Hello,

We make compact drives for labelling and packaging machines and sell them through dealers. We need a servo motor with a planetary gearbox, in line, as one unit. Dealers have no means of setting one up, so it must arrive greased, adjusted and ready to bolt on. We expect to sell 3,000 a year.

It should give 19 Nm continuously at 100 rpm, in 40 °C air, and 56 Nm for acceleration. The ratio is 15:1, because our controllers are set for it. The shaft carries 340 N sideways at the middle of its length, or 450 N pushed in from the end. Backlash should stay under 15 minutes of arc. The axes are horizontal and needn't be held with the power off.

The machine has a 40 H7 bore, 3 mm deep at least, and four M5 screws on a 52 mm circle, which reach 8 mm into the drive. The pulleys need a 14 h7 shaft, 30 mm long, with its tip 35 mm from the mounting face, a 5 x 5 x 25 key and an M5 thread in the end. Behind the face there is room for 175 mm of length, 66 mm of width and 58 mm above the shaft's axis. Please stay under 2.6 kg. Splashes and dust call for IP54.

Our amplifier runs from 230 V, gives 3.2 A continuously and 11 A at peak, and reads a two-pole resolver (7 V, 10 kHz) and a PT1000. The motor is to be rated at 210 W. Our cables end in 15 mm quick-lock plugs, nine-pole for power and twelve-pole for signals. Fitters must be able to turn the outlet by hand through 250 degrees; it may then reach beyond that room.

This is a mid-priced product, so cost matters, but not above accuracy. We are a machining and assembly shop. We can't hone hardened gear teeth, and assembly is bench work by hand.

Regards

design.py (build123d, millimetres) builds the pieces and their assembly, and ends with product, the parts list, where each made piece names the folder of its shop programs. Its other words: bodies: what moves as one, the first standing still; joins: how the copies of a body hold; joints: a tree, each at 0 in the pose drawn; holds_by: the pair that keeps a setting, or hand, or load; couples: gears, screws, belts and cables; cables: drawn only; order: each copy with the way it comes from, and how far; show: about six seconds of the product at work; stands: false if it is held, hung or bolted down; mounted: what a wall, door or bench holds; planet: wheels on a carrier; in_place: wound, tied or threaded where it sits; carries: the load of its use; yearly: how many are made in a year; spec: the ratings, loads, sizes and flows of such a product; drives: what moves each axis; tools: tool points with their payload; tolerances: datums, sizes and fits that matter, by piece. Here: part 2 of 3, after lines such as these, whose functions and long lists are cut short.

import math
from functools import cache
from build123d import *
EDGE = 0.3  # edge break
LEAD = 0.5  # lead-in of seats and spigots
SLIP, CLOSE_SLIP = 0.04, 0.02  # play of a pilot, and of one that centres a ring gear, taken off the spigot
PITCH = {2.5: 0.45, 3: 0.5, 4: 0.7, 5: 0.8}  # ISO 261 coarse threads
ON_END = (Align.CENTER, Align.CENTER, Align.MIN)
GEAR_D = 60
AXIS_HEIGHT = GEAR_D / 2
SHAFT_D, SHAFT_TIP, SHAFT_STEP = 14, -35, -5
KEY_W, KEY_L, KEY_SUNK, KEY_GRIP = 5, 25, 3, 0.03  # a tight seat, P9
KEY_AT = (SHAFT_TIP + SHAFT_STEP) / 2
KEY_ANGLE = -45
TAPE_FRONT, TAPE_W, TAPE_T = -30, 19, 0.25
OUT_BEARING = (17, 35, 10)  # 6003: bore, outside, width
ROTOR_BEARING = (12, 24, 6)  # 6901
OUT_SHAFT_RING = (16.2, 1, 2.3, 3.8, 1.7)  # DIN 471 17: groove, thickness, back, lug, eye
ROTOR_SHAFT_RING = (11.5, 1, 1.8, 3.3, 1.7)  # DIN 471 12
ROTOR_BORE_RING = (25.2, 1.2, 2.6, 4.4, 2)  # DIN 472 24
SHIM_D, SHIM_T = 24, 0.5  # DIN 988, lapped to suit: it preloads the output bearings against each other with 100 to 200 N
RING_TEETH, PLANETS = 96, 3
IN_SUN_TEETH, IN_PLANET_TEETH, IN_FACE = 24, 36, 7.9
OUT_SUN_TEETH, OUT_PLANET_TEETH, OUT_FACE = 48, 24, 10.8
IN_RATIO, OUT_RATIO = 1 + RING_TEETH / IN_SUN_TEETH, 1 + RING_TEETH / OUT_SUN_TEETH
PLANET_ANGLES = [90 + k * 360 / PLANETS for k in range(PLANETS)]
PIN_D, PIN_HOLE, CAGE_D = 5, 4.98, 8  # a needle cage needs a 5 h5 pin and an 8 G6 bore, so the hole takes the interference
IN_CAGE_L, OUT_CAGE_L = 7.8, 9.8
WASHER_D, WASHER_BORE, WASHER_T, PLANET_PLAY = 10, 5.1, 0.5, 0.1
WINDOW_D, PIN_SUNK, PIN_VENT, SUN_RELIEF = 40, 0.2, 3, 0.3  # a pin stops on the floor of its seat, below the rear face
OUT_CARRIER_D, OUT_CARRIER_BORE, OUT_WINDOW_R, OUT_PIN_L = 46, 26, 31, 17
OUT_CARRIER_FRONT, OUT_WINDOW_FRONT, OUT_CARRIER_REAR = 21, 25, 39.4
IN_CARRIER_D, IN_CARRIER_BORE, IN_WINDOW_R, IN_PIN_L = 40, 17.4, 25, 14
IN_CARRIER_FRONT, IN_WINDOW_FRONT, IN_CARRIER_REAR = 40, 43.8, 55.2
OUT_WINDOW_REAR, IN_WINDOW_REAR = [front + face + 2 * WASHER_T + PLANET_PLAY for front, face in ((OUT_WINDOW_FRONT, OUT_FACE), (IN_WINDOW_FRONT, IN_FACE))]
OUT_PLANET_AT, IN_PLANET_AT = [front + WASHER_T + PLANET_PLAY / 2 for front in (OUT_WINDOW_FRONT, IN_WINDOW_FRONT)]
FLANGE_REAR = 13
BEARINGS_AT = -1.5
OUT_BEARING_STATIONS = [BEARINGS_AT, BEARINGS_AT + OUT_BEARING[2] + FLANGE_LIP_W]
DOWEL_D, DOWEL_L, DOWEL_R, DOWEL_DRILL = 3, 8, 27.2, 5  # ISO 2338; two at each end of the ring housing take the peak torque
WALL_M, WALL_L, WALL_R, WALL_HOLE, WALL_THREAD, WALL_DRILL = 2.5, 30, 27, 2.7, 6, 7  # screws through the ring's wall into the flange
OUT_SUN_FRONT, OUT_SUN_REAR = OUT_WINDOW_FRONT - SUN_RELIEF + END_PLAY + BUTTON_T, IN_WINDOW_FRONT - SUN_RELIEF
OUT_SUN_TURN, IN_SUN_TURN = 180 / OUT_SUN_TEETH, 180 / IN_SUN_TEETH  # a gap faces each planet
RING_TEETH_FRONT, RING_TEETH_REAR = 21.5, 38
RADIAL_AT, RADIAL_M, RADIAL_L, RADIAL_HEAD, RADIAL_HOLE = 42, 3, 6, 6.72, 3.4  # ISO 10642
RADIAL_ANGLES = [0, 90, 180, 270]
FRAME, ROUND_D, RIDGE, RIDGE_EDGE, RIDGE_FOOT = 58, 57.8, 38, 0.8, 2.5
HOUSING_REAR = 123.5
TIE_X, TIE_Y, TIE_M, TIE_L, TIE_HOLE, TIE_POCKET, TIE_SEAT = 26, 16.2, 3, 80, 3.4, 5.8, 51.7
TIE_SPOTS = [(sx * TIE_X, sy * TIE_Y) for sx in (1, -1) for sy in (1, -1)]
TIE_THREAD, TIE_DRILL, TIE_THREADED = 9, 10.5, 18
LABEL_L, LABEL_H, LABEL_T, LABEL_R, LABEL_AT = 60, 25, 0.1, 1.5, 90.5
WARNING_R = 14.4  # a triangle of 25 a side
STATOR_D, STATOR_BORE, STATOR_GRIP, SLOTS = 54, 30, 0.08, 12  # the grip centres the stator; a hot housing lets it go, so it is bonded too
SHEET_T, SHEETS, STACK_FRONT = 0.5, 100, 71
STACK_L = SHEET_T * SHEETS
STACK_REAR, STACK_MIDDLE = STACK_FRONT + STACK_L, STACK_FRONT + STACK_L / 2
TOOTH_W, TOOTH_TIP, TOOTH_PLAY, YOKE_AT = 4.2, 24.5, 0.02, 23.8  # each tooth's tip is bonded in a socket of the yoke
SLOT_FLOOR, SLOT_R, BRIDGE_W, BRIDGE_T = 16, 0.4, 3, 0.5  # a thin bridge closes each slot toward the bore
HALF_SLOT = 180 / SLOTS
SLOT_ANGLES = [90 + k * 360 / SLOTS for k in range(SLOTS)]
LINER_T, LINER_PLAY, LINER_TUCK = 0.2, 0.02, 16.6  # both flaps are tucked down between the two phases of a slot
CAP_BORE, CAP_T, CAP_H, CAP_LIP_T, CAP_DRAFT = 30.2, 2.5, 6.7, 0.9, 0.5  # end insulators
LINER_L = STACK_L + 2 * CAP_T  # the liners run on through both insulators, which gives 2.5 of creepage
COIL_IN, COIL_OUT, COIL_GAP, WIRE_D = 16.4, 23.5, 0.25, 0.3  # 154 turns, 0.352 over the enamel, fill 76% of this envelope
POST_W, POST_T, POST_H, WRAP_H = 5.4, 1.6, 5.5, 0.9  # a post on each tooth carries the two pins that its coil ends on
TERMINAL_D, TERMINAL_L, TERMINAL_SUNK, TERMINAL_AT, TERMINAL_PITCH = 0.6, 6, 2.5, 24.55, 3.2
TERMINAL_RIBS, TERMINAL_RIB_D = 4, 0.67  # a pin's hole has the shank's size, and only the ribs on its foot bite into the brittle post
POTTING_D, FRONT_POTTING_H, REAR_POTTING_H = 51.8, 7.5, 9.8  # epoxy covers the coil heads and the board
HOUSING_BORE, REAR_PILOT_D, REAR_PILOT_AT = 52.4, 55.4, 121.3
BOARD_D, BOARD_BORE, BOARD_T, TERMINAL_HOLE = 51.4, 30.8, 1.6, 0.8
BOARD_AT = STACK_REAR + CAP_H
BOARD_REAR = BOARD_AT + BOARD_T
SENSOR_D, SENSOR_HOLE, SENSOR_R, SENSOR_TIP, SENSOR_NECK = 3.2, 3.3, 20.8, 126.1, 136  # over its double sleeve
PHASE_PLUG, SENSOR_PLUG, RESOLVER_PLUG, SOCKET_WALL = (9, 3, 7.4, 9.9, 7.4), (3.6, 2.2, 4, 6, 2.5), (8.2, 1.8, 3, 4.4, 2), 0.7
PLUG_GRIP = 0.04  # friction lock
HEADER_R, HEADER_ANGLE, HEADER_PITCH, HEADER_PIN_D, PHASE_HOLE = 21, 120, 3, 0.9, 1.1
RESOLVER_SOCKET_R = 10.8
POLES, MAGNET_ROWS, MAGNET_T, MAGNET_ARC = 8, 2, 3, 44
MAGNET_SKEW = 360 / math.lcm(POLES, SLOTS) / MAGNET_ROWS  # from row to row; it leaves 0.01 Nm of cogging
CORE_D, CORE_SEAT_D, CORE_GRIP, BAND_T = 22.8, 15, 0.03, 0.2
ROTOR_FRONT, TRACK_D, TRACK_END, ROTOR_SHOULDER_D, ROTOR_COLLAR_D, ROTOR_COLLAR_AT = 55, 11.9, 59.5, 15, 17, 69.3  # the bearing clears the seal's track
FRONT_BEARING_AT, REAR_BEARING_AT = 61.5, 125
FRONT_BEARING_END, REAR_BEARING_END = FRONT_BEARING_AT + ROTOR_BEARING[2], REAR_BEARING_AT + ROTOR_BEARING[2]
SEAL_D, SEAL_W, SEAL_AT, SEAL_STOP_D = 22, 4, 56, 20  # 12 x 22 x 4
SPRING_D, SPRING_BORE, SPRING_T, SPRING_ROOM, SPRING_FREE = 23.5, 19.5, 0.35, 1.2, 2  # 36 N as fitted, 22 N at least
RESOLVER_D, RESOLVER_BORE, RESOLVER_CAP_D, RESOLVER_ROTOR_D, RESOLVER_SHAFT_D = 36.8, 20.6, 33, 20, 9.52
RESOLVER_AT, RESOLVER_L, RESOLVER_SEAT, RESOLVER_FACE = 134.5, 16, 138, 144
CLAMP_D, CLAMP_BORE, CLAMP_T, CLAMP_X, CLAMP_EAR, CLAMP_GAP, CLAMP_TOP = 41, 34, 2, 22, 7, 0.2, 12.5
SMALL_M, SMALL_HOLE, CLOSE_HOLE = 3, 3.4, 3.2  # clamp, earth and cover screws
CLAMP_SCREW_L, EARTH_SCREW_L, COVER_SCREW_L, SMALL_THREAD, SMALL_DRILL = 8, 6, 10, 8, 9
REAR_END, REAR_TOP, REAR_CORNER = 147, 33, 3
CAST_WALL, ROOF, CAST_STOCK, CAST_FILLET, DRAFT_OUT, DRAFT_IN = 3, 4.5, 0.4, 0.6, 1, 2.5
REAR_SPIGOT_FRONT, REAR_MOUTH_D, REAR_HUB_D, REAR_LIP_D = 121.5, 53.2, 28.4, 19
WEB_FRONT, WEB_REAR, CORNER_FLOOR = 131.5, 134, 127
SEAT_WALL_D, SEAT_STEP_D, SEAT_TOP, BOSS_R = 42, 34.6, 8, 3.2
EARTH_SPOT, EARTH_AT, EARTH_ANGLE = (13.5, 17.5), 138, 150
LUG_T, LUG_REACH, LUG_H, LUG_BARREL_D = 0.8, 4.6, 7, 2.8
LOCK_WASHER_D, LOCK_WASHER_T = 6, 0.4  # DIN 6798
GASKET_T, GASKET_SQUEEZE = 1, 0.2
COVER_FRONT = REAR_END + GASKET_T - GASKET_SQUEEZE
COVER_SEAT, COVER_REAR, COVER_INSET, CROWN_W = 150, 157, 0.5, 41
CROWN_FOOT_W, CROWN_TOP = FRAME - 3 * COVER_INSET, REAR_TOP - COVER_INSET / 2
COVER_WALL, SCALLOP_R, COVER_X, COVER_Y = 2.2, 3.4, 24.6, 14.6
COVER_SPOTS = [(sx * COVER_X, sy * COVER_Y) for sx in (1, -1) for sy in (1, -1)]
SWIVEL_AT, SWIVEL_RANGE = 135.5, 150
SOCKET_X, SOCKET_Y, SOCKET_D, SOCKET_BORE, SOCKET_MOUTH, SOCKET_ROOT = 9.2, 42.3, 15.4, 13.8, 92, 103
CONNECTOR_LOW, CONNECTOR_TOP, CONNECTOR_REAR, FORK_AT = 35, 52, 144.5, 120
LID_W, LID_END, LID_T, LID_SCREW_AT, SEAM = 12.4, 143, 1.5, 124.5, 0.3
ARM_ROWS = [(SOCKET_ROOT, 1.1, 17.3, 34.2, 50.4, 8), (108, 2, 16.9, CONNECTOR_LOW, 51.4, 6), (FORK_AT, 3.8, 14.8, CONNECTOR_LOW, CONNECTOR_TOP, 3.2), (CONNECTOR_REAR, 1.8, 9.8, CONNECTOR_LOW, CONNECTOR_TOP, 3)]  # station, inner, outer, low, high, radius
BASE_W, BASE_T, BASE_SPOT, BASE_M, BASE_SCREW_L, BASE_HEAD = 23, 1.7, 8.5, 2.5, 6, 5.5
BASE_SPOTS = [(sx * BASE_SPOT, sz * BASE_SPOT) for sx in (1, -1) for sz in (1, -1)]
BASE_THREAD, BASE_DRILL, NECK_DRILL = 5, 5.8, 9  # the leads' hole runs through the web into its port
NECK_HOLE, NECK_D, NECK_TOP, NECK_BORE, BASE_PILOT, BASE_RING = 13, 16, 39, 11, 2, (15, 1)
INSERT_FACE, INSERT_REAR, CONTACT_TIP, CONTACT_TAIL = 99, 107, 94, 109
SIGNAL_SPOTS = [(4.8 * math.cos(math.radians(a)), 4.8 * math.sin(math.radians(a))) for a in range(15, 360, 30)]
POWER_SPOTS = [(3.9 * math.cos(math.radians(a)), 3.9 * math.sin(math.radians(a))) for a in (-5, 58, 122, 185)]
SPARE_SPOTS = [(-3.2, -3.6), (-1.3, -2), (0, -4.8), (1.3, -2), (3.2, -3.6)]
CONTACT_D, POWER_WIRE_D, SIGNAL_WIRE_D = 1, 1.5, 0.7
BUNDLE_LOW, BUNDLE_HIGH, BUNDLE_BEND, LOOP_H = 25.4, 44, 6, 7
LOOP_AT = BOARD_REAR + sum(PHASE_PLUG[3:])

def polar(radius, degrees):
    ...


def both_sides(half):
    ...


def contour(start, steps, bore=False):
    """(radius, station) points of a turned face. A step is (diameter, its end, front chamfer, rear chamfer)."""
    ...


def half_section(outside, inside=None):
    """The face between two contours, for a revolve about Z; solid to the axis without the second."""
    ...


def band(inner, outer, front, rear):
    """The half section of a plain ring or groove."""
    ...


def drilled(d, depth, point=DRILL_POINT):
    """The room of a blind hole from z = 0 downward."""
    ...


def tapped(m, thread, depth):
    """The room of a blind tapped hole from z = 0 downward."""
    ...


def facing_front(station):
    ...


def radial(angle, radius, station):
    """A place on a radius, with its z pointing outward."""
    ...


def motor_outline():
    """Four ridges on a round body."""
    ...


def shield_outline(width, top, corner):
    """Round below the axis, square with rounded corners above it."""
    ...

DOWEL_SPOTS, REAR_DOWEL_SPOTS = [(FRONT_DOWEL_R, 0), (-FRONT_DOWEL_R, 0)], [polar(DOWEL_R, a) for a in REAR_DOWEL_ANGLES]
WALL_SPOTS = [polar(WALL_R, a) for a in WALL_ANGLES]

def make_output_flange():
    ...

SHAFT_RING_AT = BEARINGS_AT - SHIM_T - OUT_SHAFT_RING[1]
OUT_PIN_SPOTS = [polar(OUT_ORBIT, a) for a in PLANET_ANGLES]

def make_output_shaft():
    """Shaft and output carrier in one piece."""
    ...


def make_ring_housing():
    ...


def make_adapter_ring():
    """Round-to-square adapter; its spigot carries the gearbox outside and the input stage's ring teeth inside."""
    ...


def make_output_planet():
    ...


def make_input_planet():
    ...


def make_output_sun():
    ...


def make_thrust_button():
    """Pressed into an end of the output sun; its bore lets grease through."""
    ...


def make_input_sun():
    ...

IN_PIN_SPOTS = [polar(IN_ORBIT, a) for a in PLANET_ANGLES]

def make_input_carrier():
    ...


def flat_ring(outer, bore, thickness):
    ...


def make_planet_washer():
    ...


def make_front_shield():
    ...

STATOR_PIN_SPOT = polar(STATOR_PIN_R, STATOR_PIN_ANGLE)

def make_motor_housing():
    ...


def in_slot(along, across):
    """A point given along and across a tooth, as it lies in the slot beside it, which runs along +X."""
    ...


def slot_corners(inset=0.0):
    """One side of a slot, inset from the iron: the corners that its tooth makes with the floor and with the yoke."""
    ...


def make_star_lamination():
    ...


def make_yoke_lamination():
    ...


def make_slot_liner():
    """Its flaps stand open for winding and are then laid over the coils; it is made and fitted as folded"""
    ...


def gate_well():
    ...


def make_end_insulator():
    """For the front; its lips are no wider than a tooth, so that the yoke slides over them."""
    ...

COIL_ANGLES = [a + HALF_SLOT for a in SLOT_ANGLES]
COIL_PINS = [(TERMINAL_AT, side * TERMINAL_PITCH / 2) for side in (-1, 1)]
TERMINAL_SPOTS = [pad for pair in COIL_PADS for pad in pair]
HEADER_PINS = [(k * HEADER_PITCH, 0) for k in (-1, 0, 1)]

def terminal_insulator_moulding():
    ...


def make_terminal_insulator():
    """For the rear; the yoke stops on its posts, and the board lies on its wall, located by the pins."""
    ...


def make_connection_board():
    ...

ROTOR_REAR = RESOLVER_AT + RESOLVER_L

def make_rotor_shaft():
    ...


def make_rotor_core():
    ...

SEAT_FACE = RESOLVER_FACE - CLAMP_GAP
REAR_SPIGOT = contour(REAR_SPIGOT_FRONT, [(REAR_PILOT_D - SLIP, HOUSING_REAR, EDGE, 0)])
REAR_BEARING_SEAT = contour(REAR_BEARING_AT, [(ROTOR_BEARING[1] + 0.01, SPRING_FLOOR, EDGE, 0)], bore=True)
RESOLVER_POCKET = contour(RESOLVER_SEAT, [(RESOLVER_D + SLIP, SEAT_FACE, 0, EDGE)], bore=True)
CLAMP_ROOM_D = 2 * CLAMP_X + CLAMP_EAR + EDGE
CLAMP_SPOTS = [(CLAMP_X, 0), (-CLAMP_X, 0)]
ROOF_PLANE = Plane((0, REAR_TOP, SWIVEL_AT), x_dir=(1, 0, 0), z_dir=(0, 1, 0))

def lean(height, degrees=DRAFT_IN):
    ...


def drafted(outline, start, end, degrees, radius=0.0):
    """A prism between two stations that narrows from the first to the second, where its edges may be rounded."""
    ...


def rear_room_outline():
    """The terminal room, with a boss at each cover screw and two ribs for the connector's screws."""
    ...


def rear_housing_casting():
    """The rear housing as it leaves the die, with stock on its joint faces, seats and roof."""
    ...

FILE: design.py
def make_rear_housing():
    casting, beyond = rear_housing_casting(), 2 * FRAME
    with BuildPart() as part:
        add(casting)
        split(bisect_by=Plane.XY.offset(REAR_END), keep=Keep.BOTTOM)
        split(bisect_by=Plane.XY.offset(REAR_SPIGOT_FRONT))
        split(bisect_by=ROOF_PLANE, keep=Keep.BOTTOM)
        revolve(half_section([(beyond, REAR_SPIGOT_FRONT), (beyond, HOUSING_REAR)], REAR_SPIGOT), Axis.Z, mode=Mode.SUBTRACT)
        revolve(band(0, REAR_HUB_D + 2, REAR_SPIGOT_FRONT, REAR_BEARING_AT), Axis.Z, mode=Mode.SUBTRACT)
        revolve(half_section(REAR_BEARING_SEAT), Axis.Z, mode=Mode.SUBTRACT)
        revolve(band(0, CLAMP_ROOM_D, SEAT_FACE, REAR_END), Axis.Z, mode=Mode.SUBTRACT)
        revolve(half_section(RESOLVER_POCKET), Axis.Z, mode=Mode.SUBTRACT)
        with Locations(facing_front(HOUSING_REAR)), Locations(*TIE_SPOTS):
            add(tapped(TIE_M, TIE_THREAD, TIE_DRILL), mode=Mode.SUBTRACT)
        with Locations(*[(*spot, REAR_END) for spot in COVER_SPOTS], *[(*spot, SEAT_FACE) for spot in CLAMP_SPOTS]):
            add(tapped(SMALL_M, SMALL_THREAD, SMALL_DRILL), mode=Mode.SUBTRACT)
        with Locations((*EARTH_SPOT, EARTH_AT)):
            Hole(SMALL_M / 2, EARTH_AT - WEB_FRONT)
        with Locations(ROOF_PLANE):
            add(drilled(NECK_HOLE, NECK_DRILL), mode=Mode.SUBTRACT)
            with Locations(*BASE_SPOTS):
                add(tapped(BASE_M, BASE_THREAD, BASE_DRILL), mode=Mode.SUBTRACT)
    return part.part


def cover_outline():
    """The cover's joint face."""
    with BuildSketch() as sketch:
        add(offset(motor_outline(), -COVER_INSET / 2, mode=Mode.PRIVATE))
        add(shield_outline(CROWN_FOOT_W, CROWN_TOP, REAR_CORNER))
    return sketch.sketch


def cover_room():
    """The hollow of the cover, which stays clear of the screws."""
    rear = COVER_REAR - COVER_WALL
    hollow = [Pos(0, 0, COVER_FRONT) * shield_outline(CROWN_FOOT_W - 2 * CAST_WALL, CROWN_TOP - CAST_WALL, 2), Pos(0, 0, rear) * shield_outline(CROWN_W - 2, CROWN_TOP - CAST_WALL - 0.5, 2)]
    with BuildPart() as room:
        loft(hollow, ruled=True)
        with Locations(*[(*spot, COVER_FRONT) for spot in COVER_SPOTS]):
            Cone(BOSS_R + 1.5, BOSS_R + 2.5, rear - COVER_FRONT, align=ON_END, mode=Mode.SUBTRACT)
        fillet(room.faces().sort_by(Axis.Z)[-1].edges(), CAST_FILLET)
    return room.part


def rear_cover_casting():
    """A hipped crown on a flat rim, with a scallop at each screw."""
    crown = [Pos(0, 0, COVER_FRONT) * shield_outline(CROWN_FOOT_W, CROWN_TOP, REAR_CORNER), Pos(0, 0, COVER_REAR) * shield_outline(CROWN_W, CROWN_TOP - EDGE, REAR_CORNER)]
    rim, room = drafted(offset(motor_outline(), -COVER_INSET / 2), COVER_FRONT, COVER_SEAT, DRAFT_IN), cover_room()
    with BuildPart() as part:
        loft(crown, ruled=True)
        add(rim)
        add(room, mode=Mode.SUBTRACT)
        with Locations(*[(*spot, COVER_SEAT) for spot in COVER_SPOTS]):
            Cone(SCALLOP_R, SCALLOP_R + lean(COVER_REAR - COVER_SEAT), COVER_REAR - COVER_SEAT, align=ON_END, mode=Mode.SUBTRACT)
    return part.part


def make_rear_cover():
    casting = rear_cover_casting()
    with BuildPart() as part:
        add(casting)
        with Locations((0, 0, COVER_SEAT)), Locations(*COVER_SPOTS):
            Hole(SMALL_HOLE / 2)
    return part.part


def make_cover_gasket():
    outside, inside = offset(cover_outline(), -0.2), rear_room_outline()
    with BuildPart() as part:
        with BuildSketch():
            add(outside)
            add(inside, mode=Mode.SUBTRACT)
            with Locations(*COVER_SPOTS):
                Circle(CLOSE_HOLE / 2, mode=Mode.SUBTRACT)
        extrude(amount=GASKET_T)
    return part.part


def make_resolver_clamp():
    """Open at the top, for the plugs."""
    with BuildPart() as part:
        with BuildSketch() as sketch:
            Circle(CLAMP_D / 2)
            SlotCenterToCenter(2 * CLAMP_X, CLAMP_EAR)
            fillet([v for v in sketch.vertices() if abs(math.hypot(v.X, v.Y) - CLAMP_D / 2) < 0.01], 1)
            Circle(CLAMP_BORE / 2, mode=Mode.SUBTRACT)
            with Locations(*CLAMP_SPOTS):
                Circle(SMALL_HOLE / 2, mode=Mode.SUBTRACT)
            with Locations((0, CLAMP_TOP)):
                Rectangle(CLAMP_D, CLAMP_D, align=(Align.CENTER, Align.MIN), mode=Mode.SUBTRACT)
            fillet(sketch.vertices().group_by(Axis.Y)[-1], 1)
        extrude(amount=CLAMP_T)
    return part.part


def make_label():
    with BuildPart() as part:
        with BuildSketch():
            RectangleRounded(LABEL_L, LABEL_H, LABEL_R)
        extrude(amount=LABEL_T)
    return part.part


# ---------------------------------------------------------------- Bought parts


def turned(outside, inside=None):
    with BuildPart() as part:
        revolve(half_section(outside, inside), Axis.Z)
    return part.part


def race_d(bearing):
    return round(bearing[0] + 0.32 * (bearing[1] - bearing[0]), 1)


def ball_track(bearing, play=0.0):
    """The ring of balls, as a torus."""
    bore, outer, width = bearing
    return Solid.make_torus((bore + outer) / 4, 0.13 * (outer - bore) + play, Plane.XY.offset(width / 2))


def make_inner_ring(bearing):
    bore, _, width = bearing
    with BuildPart() as part:
        revolve(half_section(contour(0, [(race_d(bearing), width, 0, 0)]), contour(0, [(bore, width, EDGE, EDGE)], bore=True)), Axis.Z)
        add(ball_track(bearing, 0.02), mode=Mode.SUBTRACT)
    return part.part


def make_outer_ring(bearing):
    """The outer ring with its balls and both seals."""
    bore, outer, width = bearing
    lip = outer - 0.25 * (outer - bore)
    inside = contour(0, [(lip, EDGE, 0, 0), (race_d(bearing) + 0.1, width - EDGE, 0, 0), (lip, width, 0, 0)], bore=True)
    with BuildPart() as part:
        revolve(half_section(contour(0, [(outer, width, EDGE, EDGE)]), inside), Axis.Z)
        add(ball_track(bearing))
    return part.part


def make_retaining_ring(ring, bore=False):
    """DIN 471, or DIN 472 for a bore, as it sits in its groove, with its eyes toward +X."""
    groove, thickness, back, lug, eye = ring
    way = -1 if bore else 1
    spread = math.degrees((lug / 2 + 0.6) / (groove / 2 + way * lug / 2))
    with BuildPart() as part:
        with BuildSketch():
            with Locations((-way * back / 4, 0)):
                free = Circle(groove / 2 + way * back * 3 / 4, mode=Mode.PRIVATE)
            seat = Circle(groove / 2, mode=Mode.PRIVATE)
            add(seat if bore else free)
            add(free if bore else seat, mode=Mode.SUBTRACT)
            eyes = [polar(groove / 2 + way * (lug / 2 + 0.05), side * spread) for side in (1, -1)]
            with Locations(*eyes):
                Circle(lug / 2)
                Circle(eye / 2, mode=Mode.SUBTRACT)
            Polygon((0, 0), polar(groove, -spread / 3), polar(groove, spread / 3), align=None, mode=Mode.SUBTRACT)
        extrude(amount=thickness)
    return part.part


def make_pin(d, length):
    return turned(contour(0, [(d, length, d / 10, d / 10)]))


def make_terminal_pin():
    """Round wire with a straight knurl on its foot, behind a plain lead-in."""
    shank = make_pin(TERMINAL_D, TERMINAL_L)
    with BuildPart() as part:
        add(shank)
        with BuildSketch(Plane.XY.offset(EDGE)):
            RegularPolygon(TERMINAL_RIB_D / 2, TERMINAL_RIBS)
        extrude(amount=TERMINAL_SUNK - 2 * EDGE)
    return part.part


def make_needle_cage(length):
    return turned(contour(0, [(CAGE_D, length, 0.2, 0.2)]), contour(0, [(PIN_D + SLIP, length, 0.2, 0.2)], bore=True))


def make_screw(m, length, head, key):
    """A socket screw: head is its contour from the top of the shank, key the hexagon's width across flats."""
    top = head[-1][1]
    with BuildPart() as part:
        revolve(half_section([(m * 0.39, -length), (m / 2, -length + m * 0.11), *head]), Axis.Z)
        with BuildSketch(Plane.XY.offset(top)):
            RegularPolygon(key / 2, 6, major_radius=False)
        extrude(amount=-0.55 * key, mode=Mode.SUBTRACT)
    return part.part


def make_cap_screw(m, length):
    """ISO 4762, M2.5 or M3."""
    head, key = {2.5: (4.5, 2), 3: (5.5, 2.5)}[m]
    return make_screw(m, length, [(m / 2, 0), (head / 2, 0), (head / 2, 0.9 * m), (head / 2 - 0.1 * m, m)], key)


def make_button_screw(length):
    """ISO 7380 M3."""
    return make_screw(3, length, [(1.5, 0), (2.85, 0), (2.85, 0.25), (2.5, 0.8), (1.9, 1.35), (1.25, 1.65)], 2)


def make_countersunk_screw(m, length, head_d, key):
    return make_screw(m, length, [(m / 2, (m - head_d) / 2), (head_d / 2 - 0.15, -0.15), (head_d / 2 - 0.15, 0)], key)


def make_key():
    with BuildPart() as part:
        with BuildSketch():
            SlotOverall(KEY_L, KEY_W)
        extrude(amount=KEY_W)
        chamfer(part.edges().filter_by(Plane.XY), 0.25)
    return part.part


def make_shaft_tape():
    """Transport tape, drawn over the key, which lies toward +X."""
    crown = SHAFT_D / 2 - KEY_SUNK + KEY_W
    touch = math.degrees(math.atan2(KEY_W / 2, crown) + math.acos(SHAFT_D / 2 / math.hypot(crown, KEY_W / 2)))
    with BuildPart() as part:
        with BuildSketch():
            with BuildLine():
                ThreePointArc(polar(SHAFT_D / 2, touch), (-SHAFT_D / 2, 0), polar(SHAFT_D / 2, -touch))
                Polyline(polar(SHAFT_D / 2, -touch), (crown, -KEY_W / 2), (crown, KEY_W / 2), polar(SHAFT_D / 2, touch))
            inside = make_face()
            offset(amount=TAPE_T)
            add(inside, mode=Mode.SUBTRACT)
        extrude(amount=TAPE_W)
    return part.part


def make_shaft_seal():
    """Its lip faces the grease."""
    shaft, case = TRACK_D / 2, SEAL_D / 2
    return turned([(case, 0), (case, SEAL_W - LEAD), (case - LEAD, SEAL_W)],
                  [(case - 1.2, 0), (case - 1.2, SEAL_W - 1), (shaft + 1.6, SEAL_W - 1), (shaft + 1.8, 0.5), (shaft + 0.6, 0.5), (shaft, 1.1), (shaft, 1.6), (shaft + 0.7, 2.7), (shaft + 0.7, SEAL_W)])


def make_wave_spring():
    """Three waves and a gap, at its free height."""
    rise, cuts = (SPRING_FREE - SPRING_T) / 2, []
    for angle in range(10, 351, 10):
        low = rise * (1 - math.cos(math.radians(3 * angle)))
        cuts.append(Rot(0, 0, angle) * band(SPRING_BORE, SPRING_D, low, low + SPRING_T))
    with BuildPart() as part:
        loft(cuts, ruled=True)
    return part.part


@cache
def make_coil():
    """The winding of the tooth on +X, with both its ends wrapped round their pins."""
    core_w, wrap_at = TOOTH_W + 2 * (LINER_PLAY + LINER_T), STACK_L / 2 + POST_H
    with BuildPart() as part:
        for radius in (COIL_IN, COIL_OUT):
            build = (in_slot(radius, core_w / 2)[1] - COIL_GAP) / math.cos(math.radians(HALF_SLOT))
            with BuildSketch(Plane.YZ.offset(radius)):
                RectangleRounded(core_w + 2 * build, LINER_L + 2 * build, build + 0.5)
        loft(ruled=True)
        Box(STATOR_D, core_w, LINER_L, mode=Mode.SUBTRACT)
        with Locations((0, 0, wrap_at)), Locations(*COIL_PINS):
            Cylinder(TERMINAL_D / 2 + WIRE_D, WRAP_H, align=ON_END)
            with Locations((0, 0, WRAP_H / 2)):
                Cylinder(WIRE_D / 2, TERMINAL_AT - COIL_OUT + LEAD, rotation=(0, -90, 0), align=ON_END)
            Cylinder((TERMINAL_D + SLIP) / 2, WRAP_H, align=ON_END, mode=Mode.SUBTRACT)
    return part.part


def potting(height, insulator, inserts=()):
    """The epoxy on one end of the stack, which lies below z = 0."""
    coil, slot = Pos(0, 0, -STACK_L / 2) * make_coil(), Face(Wire.make_polygon(both_sides([*slot_corners(), (YOKE_AT / math.cos(math.radians(HALF_SLOT)), LINER_PLAY)])))
    with BuildPart() as part:
        revolve(band(CAP_BORE, POTTING_D, 0, height), Axis.Z)
        revolve(band(0, 2 * SLOT_FLOOR, 0, CAP_H), Axis.Z, mode=Mode.SUBTRACT)
        add(insulator, mode=Mode.SUBTRACT)
        add(gate_well(), mode=Mode.SUBTRACT)
        extrude([Rot(0, 0, a) * slot for a in SLOT_ANGLES], CAP_T, (0, 0, 1), mode=Mode.SUBTRACT)
        with PolarLocations(0, SLOTS, HALF_SLOT):
            add(coil, mode=Mode.SUBTRACT)
        for insert in inserts:
            add(insert, mode=Mode.SUBTRACT)
    return part.part


def make_front_potting():
    return potting(FRONT_POTTING_H, make_end_insulator())


def make_rear_potting():
    pins = [Pos(*s, POST_H - TERMINAL_SUNK) * make_pin(TERMINAL_D, TERMINAL_L) for s in TERMINAL_SPOTS]
    parts = [Pos(0, 0, -STACK_REAR) * part for part in (Pos(0, 0, BOARD_AT) * flat_ring(BOARD_D, BOARD_BORE, BOARD_T), HEADER_PLACE * make_phase_header(), SENSOR_PLACE * make_sensor())]
    return potting(REAR_POTTING_H, terminal_insulator_moulding(), [*parts, pins])


HEADER_PLACE = Pos(*polar(HEADER_R, HEADER_ANGLE), BOARD_REAR) * Rot(0, 0, HEADER_ANGLE - 90)
SENSOR_PLACE = Pos(0, SENSOR_R, SENSOR_NECK)
RESOLVER_SOCKET_AT = ROTOR_REAR + RESOLVER_PLUG[1] / 2 + SOCKET_WALL
RESOLVER_SOCKET_PLACE = radial(90, RESOLVER_SOCKET_R, RESOLVER_SOCKET_AT) * Rot(0, 0, 90)


def blade_outline(plug, grip=0.0):
    """One corner is cut off as the key."""
    with BuildSketch() as sketch:
        Rectangle(plug[0], plug[1] + grip)
        chamfer(sketch.vertices().sort_by_distance((plug[0], plug[1], 0))[0], plug[1] / 3)
    return sketch.sketch


def make_socket(plug):
    """Stands on z = 0, open upward; contacts aren't drawn"""
    width, thickness, depth, height, _ = plug
    with BuildPart() as part:
        Box(width + 2 * SOCKET_WALL, thickness + 2 * SOCKET_WALL, height, align=ON_END)
        extrude(Pos(0, 0, height) * blade_outline(plug), -depth, mode=Mode.SUBTRACT)
    return part.part


def make_plug(plug):
    """As it sits in its socket."""
    width, thickness, depth, height, head = plug
    with BuildPart() as part:
        extrude(Pos(0, 0, height) * blade_outline(plug, PLUG_GRIP), -depth)
        chamfer(part.edges().group_by(Axis.Z)[0], EDGE)
        with Locations((0, 0, height)):
            Box(width + 2 * SOCKET_WALL, thickness + 2 * SOCKET_WALL, head, align=ON_END)
    return part.part


def make_phase_header():
    """Its tails are cropped under the board."""
    socket = make_socket(PHASE_PLUG)
    with BuildPart() as part:
        add(socket)
        with BuildSketch():
            with Locations(*HEADER_PINS):
                Circle(HEADER_PIN_D / 2)
        extrude(amount=-BOARD_T - EDGE)
    return part.part


def make_sensor():
    """A sleeved stem that reaches between two coil heads, under its own socket."""
    socket = make_socket(SENSOR_PLUG)
    with BuildPart() as part:
        add(socket)
        revolve(half_section(contour(SENSOR_TIP - SENSOR_NECK, [(SENSOR_D, 0, LEAD, 0)])), Axis.Z)
    return part.part


MAGNET_PLACES = [(row, k * 360 / POLES + (row - (MAGNET_ROWS - 1) / 2) * MAGNET_SKEW) for row in range(MAGNET_ROWS) for k in range(POLES)]


def make_magnet():
    with BuildPart() as part:
        revolve(Rot(0, 0, -MAGNET_ARC / 2) * band(CORE_D + SLIP, CORE_D + 2 * MAGNET_T, 0, STACK_L / MAGNET_ROWS), Axis.Z, MAGNET_ARC)
    return part.part


def make_resolver_stator():
    outside = contour(RESOLVER_AT, [(RESOLVER_CAP_D, RESOLVER_SEAT, 1, 0), (RESOLVER_D, RESOLVER_FACE, EDGE, 0), (RESOLVER_CAP_D, ROTOR_REAR, 0, 1)])
    socket = RESOLVER_SOCKET_PLACE * make_socket(RESOLVER_PLUG)
    with BuildPart() as part:
        revolve(half_section(outside, contour(RESOLVER_AT, [(RESOLVER_BORE, ROTOR_REAR, EDGE, EDGE)], bore=True)), Axis.Z)
        add(socket)
    return part.part


def make_resolver_rotor():
    return turned(contour(RESOLVER_AT, [(RESOLVER_ROTOR_D, ROTOR_REAR, LEAD, LEAD)]), contour(RESOLVER_AT, [(RESOLVER_SHAFT_D, ROTOR_REAR, 0.1, EDGE)], bore=True))


def make_earth_lug():
    """An angled ring terminal."""
    with BuildPart() as part:
        with BuildSketch():
            Circle(BOSS_R - 0.4)
            Rectangle(LUG_REACH, 2, align=(Align.MIN, Align.CENTER))
            Circle(CLOSE_HOLE / 2, mode=Mode.SUBTRACT)
        extrude(amount=LUG_T)
        with Locations((LUG_REACH, 0)):
            Cylinder(LUG_BARREL_D / 2, LUG_H, align=ON_END)
    return part.part


def make_o_ring(bore, cord):
    with BuildPart() as part:
        Torus((bore + cord) / 2, cord / 2)
    return part.part


def make_connector_base():
    """Stands on z = 0, with a pilot below, a groove for its O-ring, and the hollow neck that the housing turns on."""
    neck, (ring, cord) = NECK_TOP - REAR_TOP, BASE_RING
    with BuildPart() as part:
        with BuildSketch():
            RectangleRounded(BASE_W, BASE_W, 3)
        extrude(amount=BASE_T)
        revolve(half_section(contour(-BASE_PILOT, [(NECK_HOLE - 0.1, 0, EDGE, 0), (NECK_D, neck, 0, LEAD)])), Axis.Z)
        revolve(band(ring - 0.2, ring + 2.7 * cord, 0, 0.8 * cord), Axis.Z, mode=Mode.SUBTRACT)
        revolve(half_section(contour(-BASE_PILOT, [(NECK_BORE, neck, EDGE, 1)], bore=True)), Axis.Z, mode=Mode.SUBTRACT)
        with Locations((0, 0, BASE_T)), Locations(*BASE_SPOTS):
            CounterSinkHole(BASE_M / 2 + 0.1, BASE_HEAD / 2, BASE_T, 90)
    return part.part


def make_connector_housing():
    """Two arms that run together into the swivel head."""
    low = Plane((0, CONNECTOR_LOW, SWIVEL_AT), x_dir=(1, 0, 0), z_dir=(0, 1, 0))
    top, height = low.offset(CONNECTOR_TOP - CONNECTOR_LOW), CONNECTOR_TOP - CONNECTOR_LOW
    with BuildPart() as arm:
        for station, inner, outer, bottom, high, radius in ARM_ROWS:
            with BuildSketch(Plane.XY.offset(station)):
                with Locations(((inner + outer) / 2, (bottom + high) / 2)):
                    RectangleRounded(outer - inner, high - bottom, radius)
        loft(ruled=True)
    with BuildPart() as passage:
        for station, x, d in ((INSERT_REAR, SOCKET_X, 12), (FORK_AT, SOCKET_X, 8.6), (SWIVEL_AT - 8, 5.5, 12), (SWIVEL_AT, 2, 10)):
            with BuildSketch(Plane.XY.offset(station)):
                with Locations((x, SOCKET_Y + (station > INSERT_REAR))):
                    Circle(d / 2)
        loft(ruled=True)
        with Locations((SOCKET_X, SOCKET_Y, SOCKET_ROOT)):
            Cylinder(SOCKET_BORE / 2, INSERT_REAR - SOCKET_ROOT, align=ON_END)
    with BuildPart() as part:
        add([arm.part, arm.part.mirror(Plane.YZ)])
        with BuildSketch(low):
            with Locations((0, SWIVEL_AT - FORK_AT)):
                Trapezoid(22, CONNECTOR_REAR - FORK_AT, 79, align=(Align.CENTER, Align.MIN), rotation=180)
        extrude(amount=height)
        with BuildSketch(low.offset(-2)):  # the back is rounded in plan
            with Locations((0, SWIVEL_AT - CONNECTOR_REAR)):
                Rectangle(FRAME, 8)
            with Locations((0, SWIVEL_AT - CONNECTOR_REAR + 28)):
                Circle(28 - 0.05, mode=Mode.SUBTRACT)
        extrude(amount=height + 4, mode=Mode.SUBTRACT)
        with Locations(top), Locations((0, SWIVEL_AT - LID_SCREW_AT)):  # the lid's screw in its counterbore
            Hole(2.8, 0.8)
        with BuildSketch(top):
            with Locations((0, SWIVEL_AT - LID_SCREW_AT)):
                RegularPolygon(1.3, 6)
        extrude(amount=-2, mode=Mode.SUBTRACT)
        with BuildSketch(top):  # the seam round the lid
            with Locations((0, SWIVEL_AT - LID_END)):
                RectangleRounded(LID_W + 2 * SEAM, LID_END - FORK_AT + 4, 2, align=(Align.CENTER, Align.MIN))
            with Locations((0, SWIVEL_AT - LID_END + SEAM)):
                RectangleRounded(LID_W, LID_END - FORK_AT + 8, 2 - SEAM, align=(Align.CENTER, Align.MIN), mode=Mode.SUBTRACT)
            with Locations((0, SWIVEL_AT - FORK_AT)):
                Rectangle(FRAME, FRAME, align=(Align.CENTER, Align.MIN), mode=Mode.SUBTRACT)
        extrude(amount=-SEAM, mode=Mode.SUBTRACT)
        with Locations((0, CONNECTOR_TOP - LID_T, FORK_AT)):  # and under its front edge
            Box(2 * ARM_ROWS[2][1], SEAM, SEAM, align=ON_END, mode=Mode.SUBTRACT)
        with BuildSketch(top):  # an arrow on each arm marks the plug's key
            with Locations(*[(x, SWIVEL_AT - SOCKET_ROOT - 4) for x in (SOCKET_X, -SOCKET_X)]):
                RegularPolygon(2.4, 3, rotation=90)
        extrude(amount=-1.7, mode=Mode.SUBTRACT)
        with Locations(low):
            Cylinder((NECK_D + 0.06) / 2, NECK_TOP - CONNECTOR_LOW + 0.1, align=ON_END, mode=Mode.SUBTRACT)
            Cylinder(NECK_HOLE / 2, height - 2.5, align=ON_END, mode=Mode.SUBTRACT)
        add([passage.part, passage.part.mirror(Plane.YZ)], mode=Mode.SUBTRACT)
    return part.part


def make_socket_sleeve():
    with BuildPart() as part:
        revolve(half_section(contour(SOCKET_MOUTH, [(SOCKET_D, SOCKET_ROOT, EDGE, 0)]), contour(SOCKET_MOUTH, [(SOCKET_BORE, SOCKET_ROOT, 0.2, 0)], bore=True)), Axis.Z)
        with BuildSketch(Plane.XY.offset(SOCKET_MOUTH)):  # guide flutes of the quick lock
            with PolarLocations(SOCKET_D / 2, 3, 30 + 120):
                Rectangle(0.5, 1.6)
        extrude(amount=SOCKET_ROOT - SOCKET_MOUTH - 1, mode=Mode.SUBTRACT)
    return part.part


def make_feedback_insert():
    with BuildPart() as part:
        revolve(band(0, SOCKET_BORE, INSERT_FACE, INSERT_REAR), Axis.Z)
        revolve(band(4.2, 6, SOCKET_MOUTH + 1.5, INSERT_FACE), Axis.Z)
        revolve(band(SOCKET_BORE - 1, SOCKET_BORE, SOCKET_MOUTH + 0.5, INSERT_FACE), Axis.Z)
        with Locations((0, 0, INSERT_REAR)), Locations(*SIGNAL_SPOTS):
            Hole(CONTACT_D / 2)
    return part.part


def make_power_insert():
    with BuildPart() as part:
        revolve(band(0, SOCKET_BORE, SOCKET_MOUTH + 1.5, INSERT_REAR), Axis.Z)
        with BuildSketch(Plane.XY.offset(SOCKET_MOUTH)):
            Circle(SOCKET_BORE / 2 - 0.8)
            with Locations((0, -1.2)):
                Rectangle(SOCKET_D, SOCKET_D, align=(Align.CENTER, Align.MIN), mode=Mode.SUBTRACT)
            with Locations(*POWER_SPOTS):
                Circle(1.4)
        extrude(amount=INSERT_FACE - SOCKET_MOUTH, mode=Mode.SUBTRACT)
        with Locations((0, 0, INSERT_REAR)), Locations(*POWER_SPOTS, *SPARE_SPOTS):
            Hole(CONTACT_D / 2)
    return part.part


def make_contact():
    return turned(contour(CONTACT_TIP, [(CONTACT_D, CONTACT_TAIL, EDGE, 0)]))


def make_warning_label():
    """Its tip points up on the side of the housing that it is made for."""
    with BuildPart() as part:
        with BuildSketch() as sketch:
            RegularPolygon(WARNING_R, 3, rotation=-90)
            fillet(sketch.vertices(), LABEL_R)
        extrude(amount=LABEL_T)
    return part.part


# ---------------------------------------------------------------- Assembly

AXIS = Pos(0, 0, AXIS_HEIGHT) * Plane.YZ.location


def at(station, x=0.0, y=0.0, turn=0.0):
    return AXIS * Pos(x, y, station) * Rot(0, 0, turn)


def spot(x, y, station):
    """A point of the motor in the product's frame."""
    return [station, x, y + AXIS_HEIGHT]


def way(x, y, z):
    return [z, x, y]


if __name__ == "__main__":
    out_inner, out_outer = make_inner_ring(OUT_BEARING), make_outer_ring(OUT_BEARING)
    out_planet, in_planet, washer = make_output_planet(), make_input_planet(), make_planet_washer()
    out_pin, in_pin, dowel = make_pin(PIN_D, OUT_PIN_L), make_pin(PIN_D, IN_PIN_L), make_pin(DOWEL_D, DOWEL_L)
    out_cage, in_cage = make_needle_cage(OUT_CAGE_L), make_needle_cage(IN_CAGE_L)
    star, yoke, liner, coil, magnet = make_star_lamination(), make_yoke_lamination(), make_slot_liner(), make_coil(), make_magnet()
    rotor_inner, rotor_outer = make_inner_ring(ROTOR_BEARING), make_outer_ring(ROTOR_BEARING)
    button, terminal = make_thrust_button(), make_terminal_pin()
    radial_screw, base_screw = make_countersunk_screw(RADIAL_M, RADIAL_L, RADIAL_HEAD, 2), make_countersunk_screw(BASE_M, BASE_SCREW_L, BASE_HEAD, 1.5)
    tie_screw, wall_screw = make_cap_screw(TIE_M, TIE_L), make_cap_screw(WALL_M, WALL_L)
    clamp_screw, cover_screw = make_button_screw(CLAMP_SCREW_L), make_button_screw(COVER_SCREW_L)
    sleeve, contact = make_socket_sleeve(), make_contact()
    roof, turned_over = AXIS * ROOF_PLANE.location, Rot(180, 0, 0)
    assembly = Compound(children=[
        AXIS * make_motor_housing(),  # Motor housing-1
        AXIS * make_output_flange(),  # Output flange-1
        AXIS * make_ring_housing(),  # Ring housing-1
        AXIS * make_adapter_ring(),  # Adapter ring-1
        *[at(z - DOWEL_L / 2, *s) * dowel for z, spots in ((FLANGE_REAR, DOWEL_SPOTS), (RING_TEETH_REAR, REAR_DOWEL_SPOTS)) for s in spots],  # Dowel
        *[at(RING_TEETH_REAR, *s) * wall_screw for s in WALL_SPOTS],  # Flange screw
        *[AXIS * radial(a, GEAR_D / 2, RADIAL_AT) * radial_screw for a in RADIAL_ANGLES],  # Gearbox screw
        AXIS * make_output_shaft(),  # Output shaft-1
        AXIS * radial(KEY_ANGLE, SHAFT_D / 2 - KEY_SUNK, KEY_AT) * make_key(),  # Key-1
        at(TAPE_FRONT, turn=KEY_ANGLE) * make_shaft_tape(),  # Shaft tape-1
        *[at(z) * out_inner for z in OUT_BEARING_STATIONS],  # Output bearing inner ring
        *[at(z) * out_outer for z in OUT_BEARING_STATIONS],  # Output bearing outer ring

        at(BEARINGS_AT - SHIM_T) * flat_ring(SHIM_D, OUT_BEARING[0] + 0.1, SHIM_T),  # Shim-1
        at(SHAFT_RING_AT, turn=250) * make_retaining_ring(OUT_SHAFT_RING),  # Output shaft ring-1
        *[at(OUT_CARRIER_REAR - PIN_SUNK - OUT_PIN_L, *s) * out_pin for s in OUT_PIN_SPOTS],  # Output pin
        *[at(OUT_PLANET_AT + (OUT_FACE - OUT_CAGE_L) / 2, *s) * out_cage for s in OUT_PIN_SPOTS],  # Output needle cage
        *[at(OUT_PLANET_AT, *s, a) * out_planet for s, a in zip(OUT_PIN_SPOTS, PLANET_ANGLES)],  # Output planet
        *[at(z, *s) * washer for z in (OUT_WINDOW_FRONT, OUT_WINDOW_REAR - WASHER_T) for s in OUT_PIN_SPOTS],  # Planet washer
        at(0, turn=OUT_SUN_TURN) * make_output_sun(),  # Output sun-1
        *[place * button for place in (at(OUT_SUN_FRONT) * turned_over, at(OUT_SUN_REAR))],  # Thrust button
        AXIS * make_input_carrier(),  # Input carrier-1
        *[at(IN_CARRIER_REAR - PIN_SUNK - IN_PIN_L, *s) * in_pin for s in IN_PIN_SPOTS],  # Input pin
        *[at(IN_PLANET_AT + (IN_FACE - IN_CAGE_L) / 2, *s) * in_cage for s in IN_PIN_SPOTS],  # Input needle cage
        *[at(IN_PLANET_AT, *s, a) * in_planet for s, a in zip(IN_PIN_SPOTS, PLANET_ANGLES)],  # Input planet
        *[at(z, *s) * washer for z in (IN_WINDOW_FRONT, IN_WINDOW_REAR - WASHER_T) for s in IN_PIN_SPOTS],  # Planet washer
        at(0, turn=IN_SUN_TURN) * make_input_sun(),  # Input sun-1
        AXIS * make_front_shield(),  # Front shield-1
        at(SEAL_AT) * make_shaft_seal(),  # Shaft seal-1
        at(FRONT_BEARING_AT) * rotor_inner,  # Front bearing inner ring-1
        at(FRONT_BEARING_AT) * rotor_outer,  # Front bearing outer ring-1
        at(FRONT_BEARING_AT - ROTOR_SHAFT_RING[1]) * make_retaining_ring(ROTOR_SHAFT_RING),  # Rotor shaft ring-1
        at(FRONT_BEARING_END) * make_retaining_ring(ROTOR_BORE_RING, bore=True),  # Rotor bore ring-1
        AXIS * make_rotor_shaft(),  # Rotor shaft-1
        AXIS * make_rotor_core(),  # Rotor core-1
        *[at(STACK_FRONT + row * STACK_L / MAGNET_ROWS, turn=a) * magnet for row, a in MAGNET_PLACES],  # Magnet
        at(STACK_FRONT) * flat_ring(CORE_D + 2 * (MAGNET_T + BAND_T), CORE_D + 2 * MAGNET_T, STACK_L),  # Rotor band-1
        at(REAR_BEARING_AT) * rotor_inner,  # Rear bearing inner ring-1
        at(REAR_BEARING_AT) * rotor_outer,  # Rear bearing outer ring-1
        at(REAR_BEARING_END - (SPRING_FREE - SPRING_ROOM) / 2) * make_wave_spring(),  # Wave spring-1
        *[at(STACK_FRONT + k * SHEET_T) * star for k in range(SHEETS)],  # Star lamination
        *[at(STACK_FRONT + k * SHEET_T) * yoke for k in range(SHEETS)],  # Yoke lamination
        at(REAR_PILOT_AT - DOWEL_L, *STATOR_PIN_SPOT) * dowel,  # Dowel-5
        *[at(STACK_FRONT - CAP_T, turn=a) * liner for a in SLOT_ANGLES],  # Slot liner
        at(STACK_FRONT) * turned_over * make_end_insulator(),  # End insulator-1
        at(STACK_REAR) * make_terminal_insulator(),  # Terminal insulator-1
        *[at(STACK_REAR + POST_H - TERMINAL_SUNK, *s) * terminal for s in TERMINAL_SPOTS],  # Terminal pin
        *[at(STACK_MIDDLE, turn=a) * coil for a in COIL_ANGLES],  # Coil
        at(BOARD_AT) * make_connection_board(),  # Connection board-1
        AXIS * HEADER_PLACE * make_phase_header(),  # Phase header-1
        AXIS * SENSOR_PLACE * make_sensor(),  # Temperature sensor-1
        at(STACK_FRONT) * turned_over * make_front_potting(),  # Front potting-1
        at(STACK_REAR) * make_rear_potting(),  # Rear potting-1
        AXIS * make_rear_housing(),  # Rear housing-1
        *[at(TIE_SEAT, *s) * turned_over * tie_screw for s in TIE_SPOTS],  # Tie screw
        AXIS * make_resolver_stator(),  # Resolver stator-1
        AXIS * make_resolver_rotor(),  # Resolver rotor-1
        at(RESOLVER_FACE) * make_resolver_clamp(),  # Resolver clamp-1
        *[at(RESOLVER_FACE + CLAMP_T, *s) * clamp_screw for s in CLAMP_SPOTS],  # Clamp screw
        at(EARTH_AT, *EARTH_SPOT, EARTH_ANGLE) * make_earth_lug(),  # Earth lug-1
        at(EARTH_AT + LUG_T, *EARTH_SPOT) * flat_ring(LOCK_WASHER_D, CLOSE_HOLE, LOCK_WASHER_T),  # Earth washer-1
        at(EARTH_AT + LUG_T + LOCK_WASHER_T, *EARTH_SPOT) * make_button_screw(EARTH_SCREW_L),  # Earth screw-1
        at(REAR_END - GASKET_SQUEEZE / 2) * make_cover_gasket(),  # Cover gasket-1
        AXIS * make_rear_cover(),  # Rear cover-1
        *[at(COVER_SEAT, *s) * cover_screw for s in COVER_SPOTS],  # Cover screw
        roof * Pos(0, 0, 0.4 * BASE_RING[1]) * make_o_ring(*BASE_RING),  # Base O-ring-1
        roof * make_connector_base(),  # Connector base-1
        *[roof * Pos(*s, BASE_T) * base_screw for s in BASE_SPOTS],  # Base screw
        AXIS * make_connector_housing(),  # Connector housing-1
        *[at(0, x, SOCKET_Y) * sleeve for x in (SOCKET_X, -SOCKET_X)],  # Socket sleeve
        at(0, SOCKET_X, SOCKET_Y) * make_feedback_insert(),  # Feedback insert-1
        at(0, -SOCKET_X, SOCKET_Y) * make_power_insert(),  # Power insert-1
        *[at(0, SOCKET_X + x, SOCKET_Y + y) * contact for x, y in SIGNAL_SPOTS],  # Feedback contact
        *[at(0, x - SOCKET_X, SOCKET_Y + y) * contact for x, y in POWER_SPOTS + SPARE_SPOTS],  # Power contact
        AXIS * HEADER_PLACE * make_plug(PHASE_PLUG),  # Phase plug-1
        AXIS * SENSOR_PLACE * make_plug(SENSOR_PLUG),  # Sensor plug-1
        AXIS * RESOLVER_SOCKET_PLACE * make_plug(RESOLVER_PLUG),  # Resolver plug-1
        AXIS * radial(180, FRAME / 2, LABEL_AT) * make_label(),  # Label-1
        AXIS * radial(0, FRAME / 2, LABEL_AT) * make_warning_label(),  # Warning label-1
    ])


def copies(name, count, first=1):
    return [f"{name}-{k}" for k in range(first, first + count)]


def put(names, side, travel):
    return {"put": [names] if isinstance(names, str) else names, "from": side, "travel": travel}


def bearing(name, k=1):
    return [f"{name} bearing inner ring-{k}", f"{name} bearing outer ring-{k}"]


def screwed(name, m, length, plain, **more):
    """A screw that is bought by its name; its thread starts after the plain length."""
    return {"bought": name, "material": "steel", "threads": [{"male": True, "d": m, "pitch": PITCH[m], "from": [0, 0, -plain], "to": [0, 0, -length]}], **more}


def made(folder, material, finish):
    return {"folder": folder, "material": material, "finish": finish}


def bought(name, material, finish, **more):
    return {"bought": name, "material": material, "finish": finish, **more}


def loop(x, y, station, hole):
    """From a plug or lug, rearward into the cover, and round to the bundle."""
    across, up = hole[0] - x, BUNDLE_LOW + hole[1] - y
    span = math.hypot(across, up)
    straight = [((x, y, z), (0, 0, 1)) for z in sorted({station, LOOP_AT})]
    return [*straight, ((x + across / 2, y + up / 2, LOOP_AT + min(span / 2, LOOP_H)), (across / span, up / span, 0))]


def lead(d, colour, start, hole, socket, contact):
    """A lead from its first points, forward under the roof, up the neck, and along an arm to a contact."""
    x, behind = hole
    return {"d": d, "finish": f"{colour} plastic", "through": [
        *[["housing", spot(*p), way(*heading)] for p, heading in start],
        ["housing", spot(x, BUNDLE_LOW + behind, LOOP_AT), FRONT],
        ["housing", spot(x, BUNDLE_LOW + behind, SWIVEL_AT + BUNDLE_BEND), FRONT],
        ["housing", spot(x, BUNDLE_LOW + BUNDLE_BEND, SWIVEL_AT + behind), UP],
        ["connector", spot(x, BUNDLE_HIGH - BUNDLE_BEND, SWIVEL_AT + behind), UP],
        ["connector", spot(x + 0.1 * socket, BUNDLE_HIGH + behind, SWIVEL_AT - BUNDLE_BEND), way(0.05 * socket, 0, -1)],
        ["connector", spot(0.9 * socket + 0.5 * contact[0], SOCKET_Y + 0.8 + 0.5 * contact[1], FORK_AT), way(0.04 * socket, 0, -1)],
        ["connector", spot(socket + contact[0], SOCKET_Y + contact[1], CONTACT_TAIL), FRONT]]}


def yokes_between(front, rear):
    return [yoke for k, yoke in enumerate(YOKES) if front <= STACK_FRONT + k * SHEET_T < rear]


def planet_set(stage, k, washers):
    """A planet with its cage and both washers, greased together."""
    return {"group": f"{stage.lower()} planet set {k}", "steps": [
        {"put": [f"{stage} planet-{k}"]}, put(f"{stage} needle cage-{k}", REAR, 12),
        put(f"Planet washer-{washers + k}", FRONT, 3), put(f"Planet washer-{washers + PLANETS + k}", REAR, 3)]}


def fit_planets(stage):
    """The sets slide into their windows; the pins are then pressed through them, with the window's gap packed."""
    return [*[put(f"@{stage.lower()} planet set {k}", way(*polar(1, a), 0), 20) for k, a in enumerate(PLANET_ANGLES, 1)], put(copies(f"{stage} pin", PLANETS), REAR, 20)]


FRONT, REAR, UP = [-1, 0, 0], [1, 0, 0], [0, 0, 1]
CONNECTOR = "twin angled swivel connector, 9-pole power 14 A 630 V and 12-pole signal, 15 mm quick-lock"
RESOLVER = "frameless resolver size 15, two-pole, 7 V 10 kHz"
OUT_PLANETS, IN_PLANETS = copies("Output planet", PLANETS), copies("Input planet", PLANETS)
STARS, YOKES, MAGNETS = copies("Star lamination", SHEETS), copies("Yoke lamination", SHEETS), copies("Magnet", len(MAGNET_PLACES))
LINERS, COILS, TERMINALS = copies("Slot liner", SLOTS), copies("Coil", SLOTS), copies("Terminal pin", len(TERMINAL_SPOTS))
SWIVEL = ["Connector housing-1", *copies("Socket sleeve", 2), "Feedback insert-1", "Power insert-1",
          *copies("Feedback contact", len(SIGNAL_SPOTS)), *copies("Power contact", len(POWER_SPOTS + SPARE_SPOTS))]
MOTOR_RATED, MOTOR_PEAK, MOTOR_RPM, EFFICIENCY = 1.33, 4, 1500, 0.94
RATIO = IN_RATIO * OUT_RATIO
LUG_END = [c + d for c, d in zip(EARTH_SPOT, polar(LUG_REACH, EARTH_ANGLE))]
POTTING = "filled epoxy potting resin, class H, cast under vacuum"
RESOLVER_LEADS = ["red", "white", "black", "orange", "yellow", "blue"]

product = {
    "name": "Servo gearmotor, 58 mm frame, with 60 mm planetary gearbox 15:1",
    "yearly": 3000,
    "pieces": {
        "Motor housing": made("motor_housing", "aluminium 6063-T6", "black paint"),
        "Output flange": made("output_flange", "aluminium 6061-T6", "aluminium"),
        # The teeth of both rings are nitrided 0.15 deep; all else is masked, and seats and dowel slots are finished afterwards
        "Ring housing": made("ring_housing", "alloy steel 42CrMo4", "blackened steel"),
        "Adapter ring": made("adapter_ring", "alloy steel 42CrMo4", "blackened steel"),
        "Output shaft": made("output_shaft", "alloy steel 42CrMo4", "steel"),
        "Output planet": made("output_planet", "case-hardening steel 16MnCr5", "steel"),
        "Output sun": made("output_sun", "case-hardening steel 16MnCr5", "steel"),
        "Input carrier": made("input_carrier", "alloy steel 42CrMo4", "steel"),
        "Input planet": made("input_planet", "case-hardening steel 16MnCr5", "steel"),
        "Input sun": made("input_sun", "case-hardening steel 16MnCr5", "steel"),
        "Planet washer": made("planet_washer", "spring steel", "steel"),
        "Thrust button": made("thrust_button", "phosphor bronze", "bronze"),
        "Front shield": made("front_shield", "aluminium 6061-T6", "aluminium"),
        "Rotor shaft": made("rotor_shaft", "alloy steel 42CrMo4", "steel"),
        "Rotor core": made("rotor_core", "steel C45", "steel"),
        "Star lamination": made("star_lamination", "electrical steel M400-50A", "steel"),
        "Yoke lamination": made("yoke_lamination", "electrical steel M400-50A", "steel"),
        "Slot liner": made("slot_liner", "PET", "white plastic"),  # a class H laminate of polyester film between aramid papers
        "End insulator": made("end_insulator", "PPS-GF40", "#c9b48a plastic"),
        "Terminal insulator": made("terminal_insulator", "PPS-GF40", "#c9b48a plastic"),
        "Connection board": made("connection_board", "FR4", "green plastic"),
        "Rear housing": made("rear_housing", "aluminium A380", "black paint"),
        "Resolver clamp": made("resolver_clamp", "stainless steel 304", "stainless steel"),
        "Cover gasket": made("cover_gasket", "silicone", "black rubber"),
        "Rear cover": made("rear_cover", "aluminium A380", "black paint"),
        "Label": made("label", "PET", "#c4c6c4 plastic"),
        # All bearings are sealed on both sides, and the rotor's have C3 clearance, FKM seals and grease for 150 C; the sizes are those of the open ones
        "Output bearing inner ring": {"bought": "BEARING 6003"},
        "Output bearing outer ring": {"bought": "BEARING 6003", "finish": "blackened steel"},
        "Front bearing inner ring": {"bought": "BEARING 6901"},
        "Front bearing outer ring": {"bought": "BEARING 6901"},
        "Rear bearing inner ring": {"bought": "BEARING 6901"},
        "Rear bearing outer ring": {"bought": "BEARING 6901"},
        "Output needle cage": bought("needle roller bearing cage K 5x8x10", "bearing steel 100Cr6", "steel", grams=1),
        "Input needle cage": bought("needle roller bearing cage K 5x8x8", "bearing steel 100Cr6", "steel", grams=0.8),
        "Output pin": bought("hardened and ground bearing roller 5x17", "bearing steel 100Cr6", "steel"),
        "Input pin": bought("hardened and ground bearing roller 5x14", "bearing steel 100Cr6", "steel"),
        "Dowel": {"bought": "ISO2338 3x8"},
        "Key": bought("parallel key DIN 6885 A 5x5x25", "steel C45", "steel"),
        "Shaft tape": bought("PVC adhesive tape 19 mm", "PVC", "black plastic"),
        "Shim": bought("shim washer DIN 988 17x24x0.5", "spring steel", "blackened steel"),
        "Output shaft ring": bought("retaining ring (circlip) DIN 471 17x1", "spring steel", "blackened steel", flexible=True),
        "Rotor shaft ring": bought("retaining ring (circlip) DIN 471 12x1", "spring steel", "blackened steel", flexible=True),
        "Rotor bore ring": bought("retaining ring (circlip) DIN 472 24x1.2", "spring steel", "blackened steel", flexible=True),
        "Shaft seal": bought("radial shaft seal 12x22x4 FKM", "rubber FKM", "#6b3a22 rubber"),
        "Wave spring": bought("wave spring washer 23.5 x 19.5 x 0.35 for a 24 mm bearing, 2 high, 36 N at 1.2", "spring steel", "blackened steel", flexible=True),
        "Magnet": bought("NdFeB arc magnet N48SH 28.8 x 22.8 x 25, 44 degrees", "NdFeB", "nickel", grams=5.6),
        "Rotor band": bought("aramid banding tape with epoxy", "aramid", "#c9a227 plastic", grams=1.3),
        "Coil": bought("enamelled copper winding wire 0.30 mm, grade 2, class H, 154 turns", "copper", "copper", grams=12.5),
        "Terminal pin": bought("tinned bobbin terminal pin 0.6 x 6, knurled foot", "phosphor bronze", "tin"),
        "Front potting": bought(POTTING, "epoxy", "#3a2a20 plastic", grams=9),
        "Rear potting": bought(POTTING, "epoxy", "#3a2a20 plastic", grams=11),
        "Temperature sensor": bought("PT1000 winding temperature sensor, double-sleeved for reinforced insulation, 4 kV, with keyed 2-pole socket", "PPS-GF40", "blue plastic"),
        "Phase header": bought("keyed 3-pole board header, 3 mm pitch, 600 V 8.5 A, high-temperature", "PPS-GF40", "black plastic"),
        "Phase plug": bought("keyed 3-pole crimp plug, 3 mm pitch, 600 V 8.5 A, high-temperature", "PPS-GF40", "black plastic"),
        "Sensor plug": bought("keyed 2-pole crimp plug, 1.25 mm pitch", "PPS-GF40", "white plastic"),
        "Resolver plug": bought("keyed 6-pole crimp plug, 1.25 mm pitch", "PPS-GF40", "white plastic"),
        "Resolver stator": bought(RESOLVER, "steel", "steel", grams=62),
        "Resolver rotor": bought(RESOLVER, "steel", "steel", grams=26),
        "Earth lug": bought("angled crimp ring terminal M3, 0.75 mm2", "copper", "tin"),
        "Earth washer": bought("serrated lock washer DIN 6798 A 3.2", "spring steel", "zinc steel"),
        "Base O-ring": {"bought": "ORING 15x1", "material": "rubber FKM"},
        "Connector base": bought(CONNECTOR, "zinc", "black paint"),
        "Connector housing": bought(CONNECTOR, "zinc", "black paint"),
        "Socket sleeve": bought(CONNECTOR, "zinc", "chrome"),
        "Feedback insert": bought(CONNECTOR, "PBT-GF30 V0", "#0f5a2e plastic"),
        "Power insert": bought(CONNECTOR, "PBT-GF30 V0", "#d9803f plastic"),
        "Feedback contact": bought(CONNECTOR, "brass", "gold"),
        "Power contact": bought(CONNECTOR, "brass", "gold"),
        "Warning label": bought("hot-surface warning label ISO 7010 W017, 25 mm triangle, polyester, for 150 C", "PET", "#f5c400 plastic"),
        # All screws but the earth screw have a locking patch, which also seals the gearbox screws' threads; it isn't drawn
        "Gearbox screw": {"bought": "ISO10642 M3x6", "finish": "steel"},
        "Flange screw": {"bought": "ISO4762 M2.5x30", "finish": "blackened steel"},  # class 12.9, 1 Nm
        "Base screw": screwed("countersunk socket screw ISO 10642 M2.5x6", BASE_M, BASE_SCREW_L, (BASE_HEAD - BASE_M) / 2, finish="blackened steel"),
        "Tie screw": screwed("socket head motor tie screw M3x80, 8.8", TIE_M, TIE_L, TIE_L - TIE_THREADED, finish="blackened steel"),  # 0.8 Nm, since the hot housing stretches them further
        "Clamp screw": {"bought": "ISO7380 M3x8"},  # 0.2 Nm
        "Earth screw": {"bought": "ISO7380 M3x6"},
        "Cover screw": {"bought": "ISO7380 M3x10", "finish": "blackened steel"},  # 0.5 Nm, which squeezes the gasket by a fifth
    },
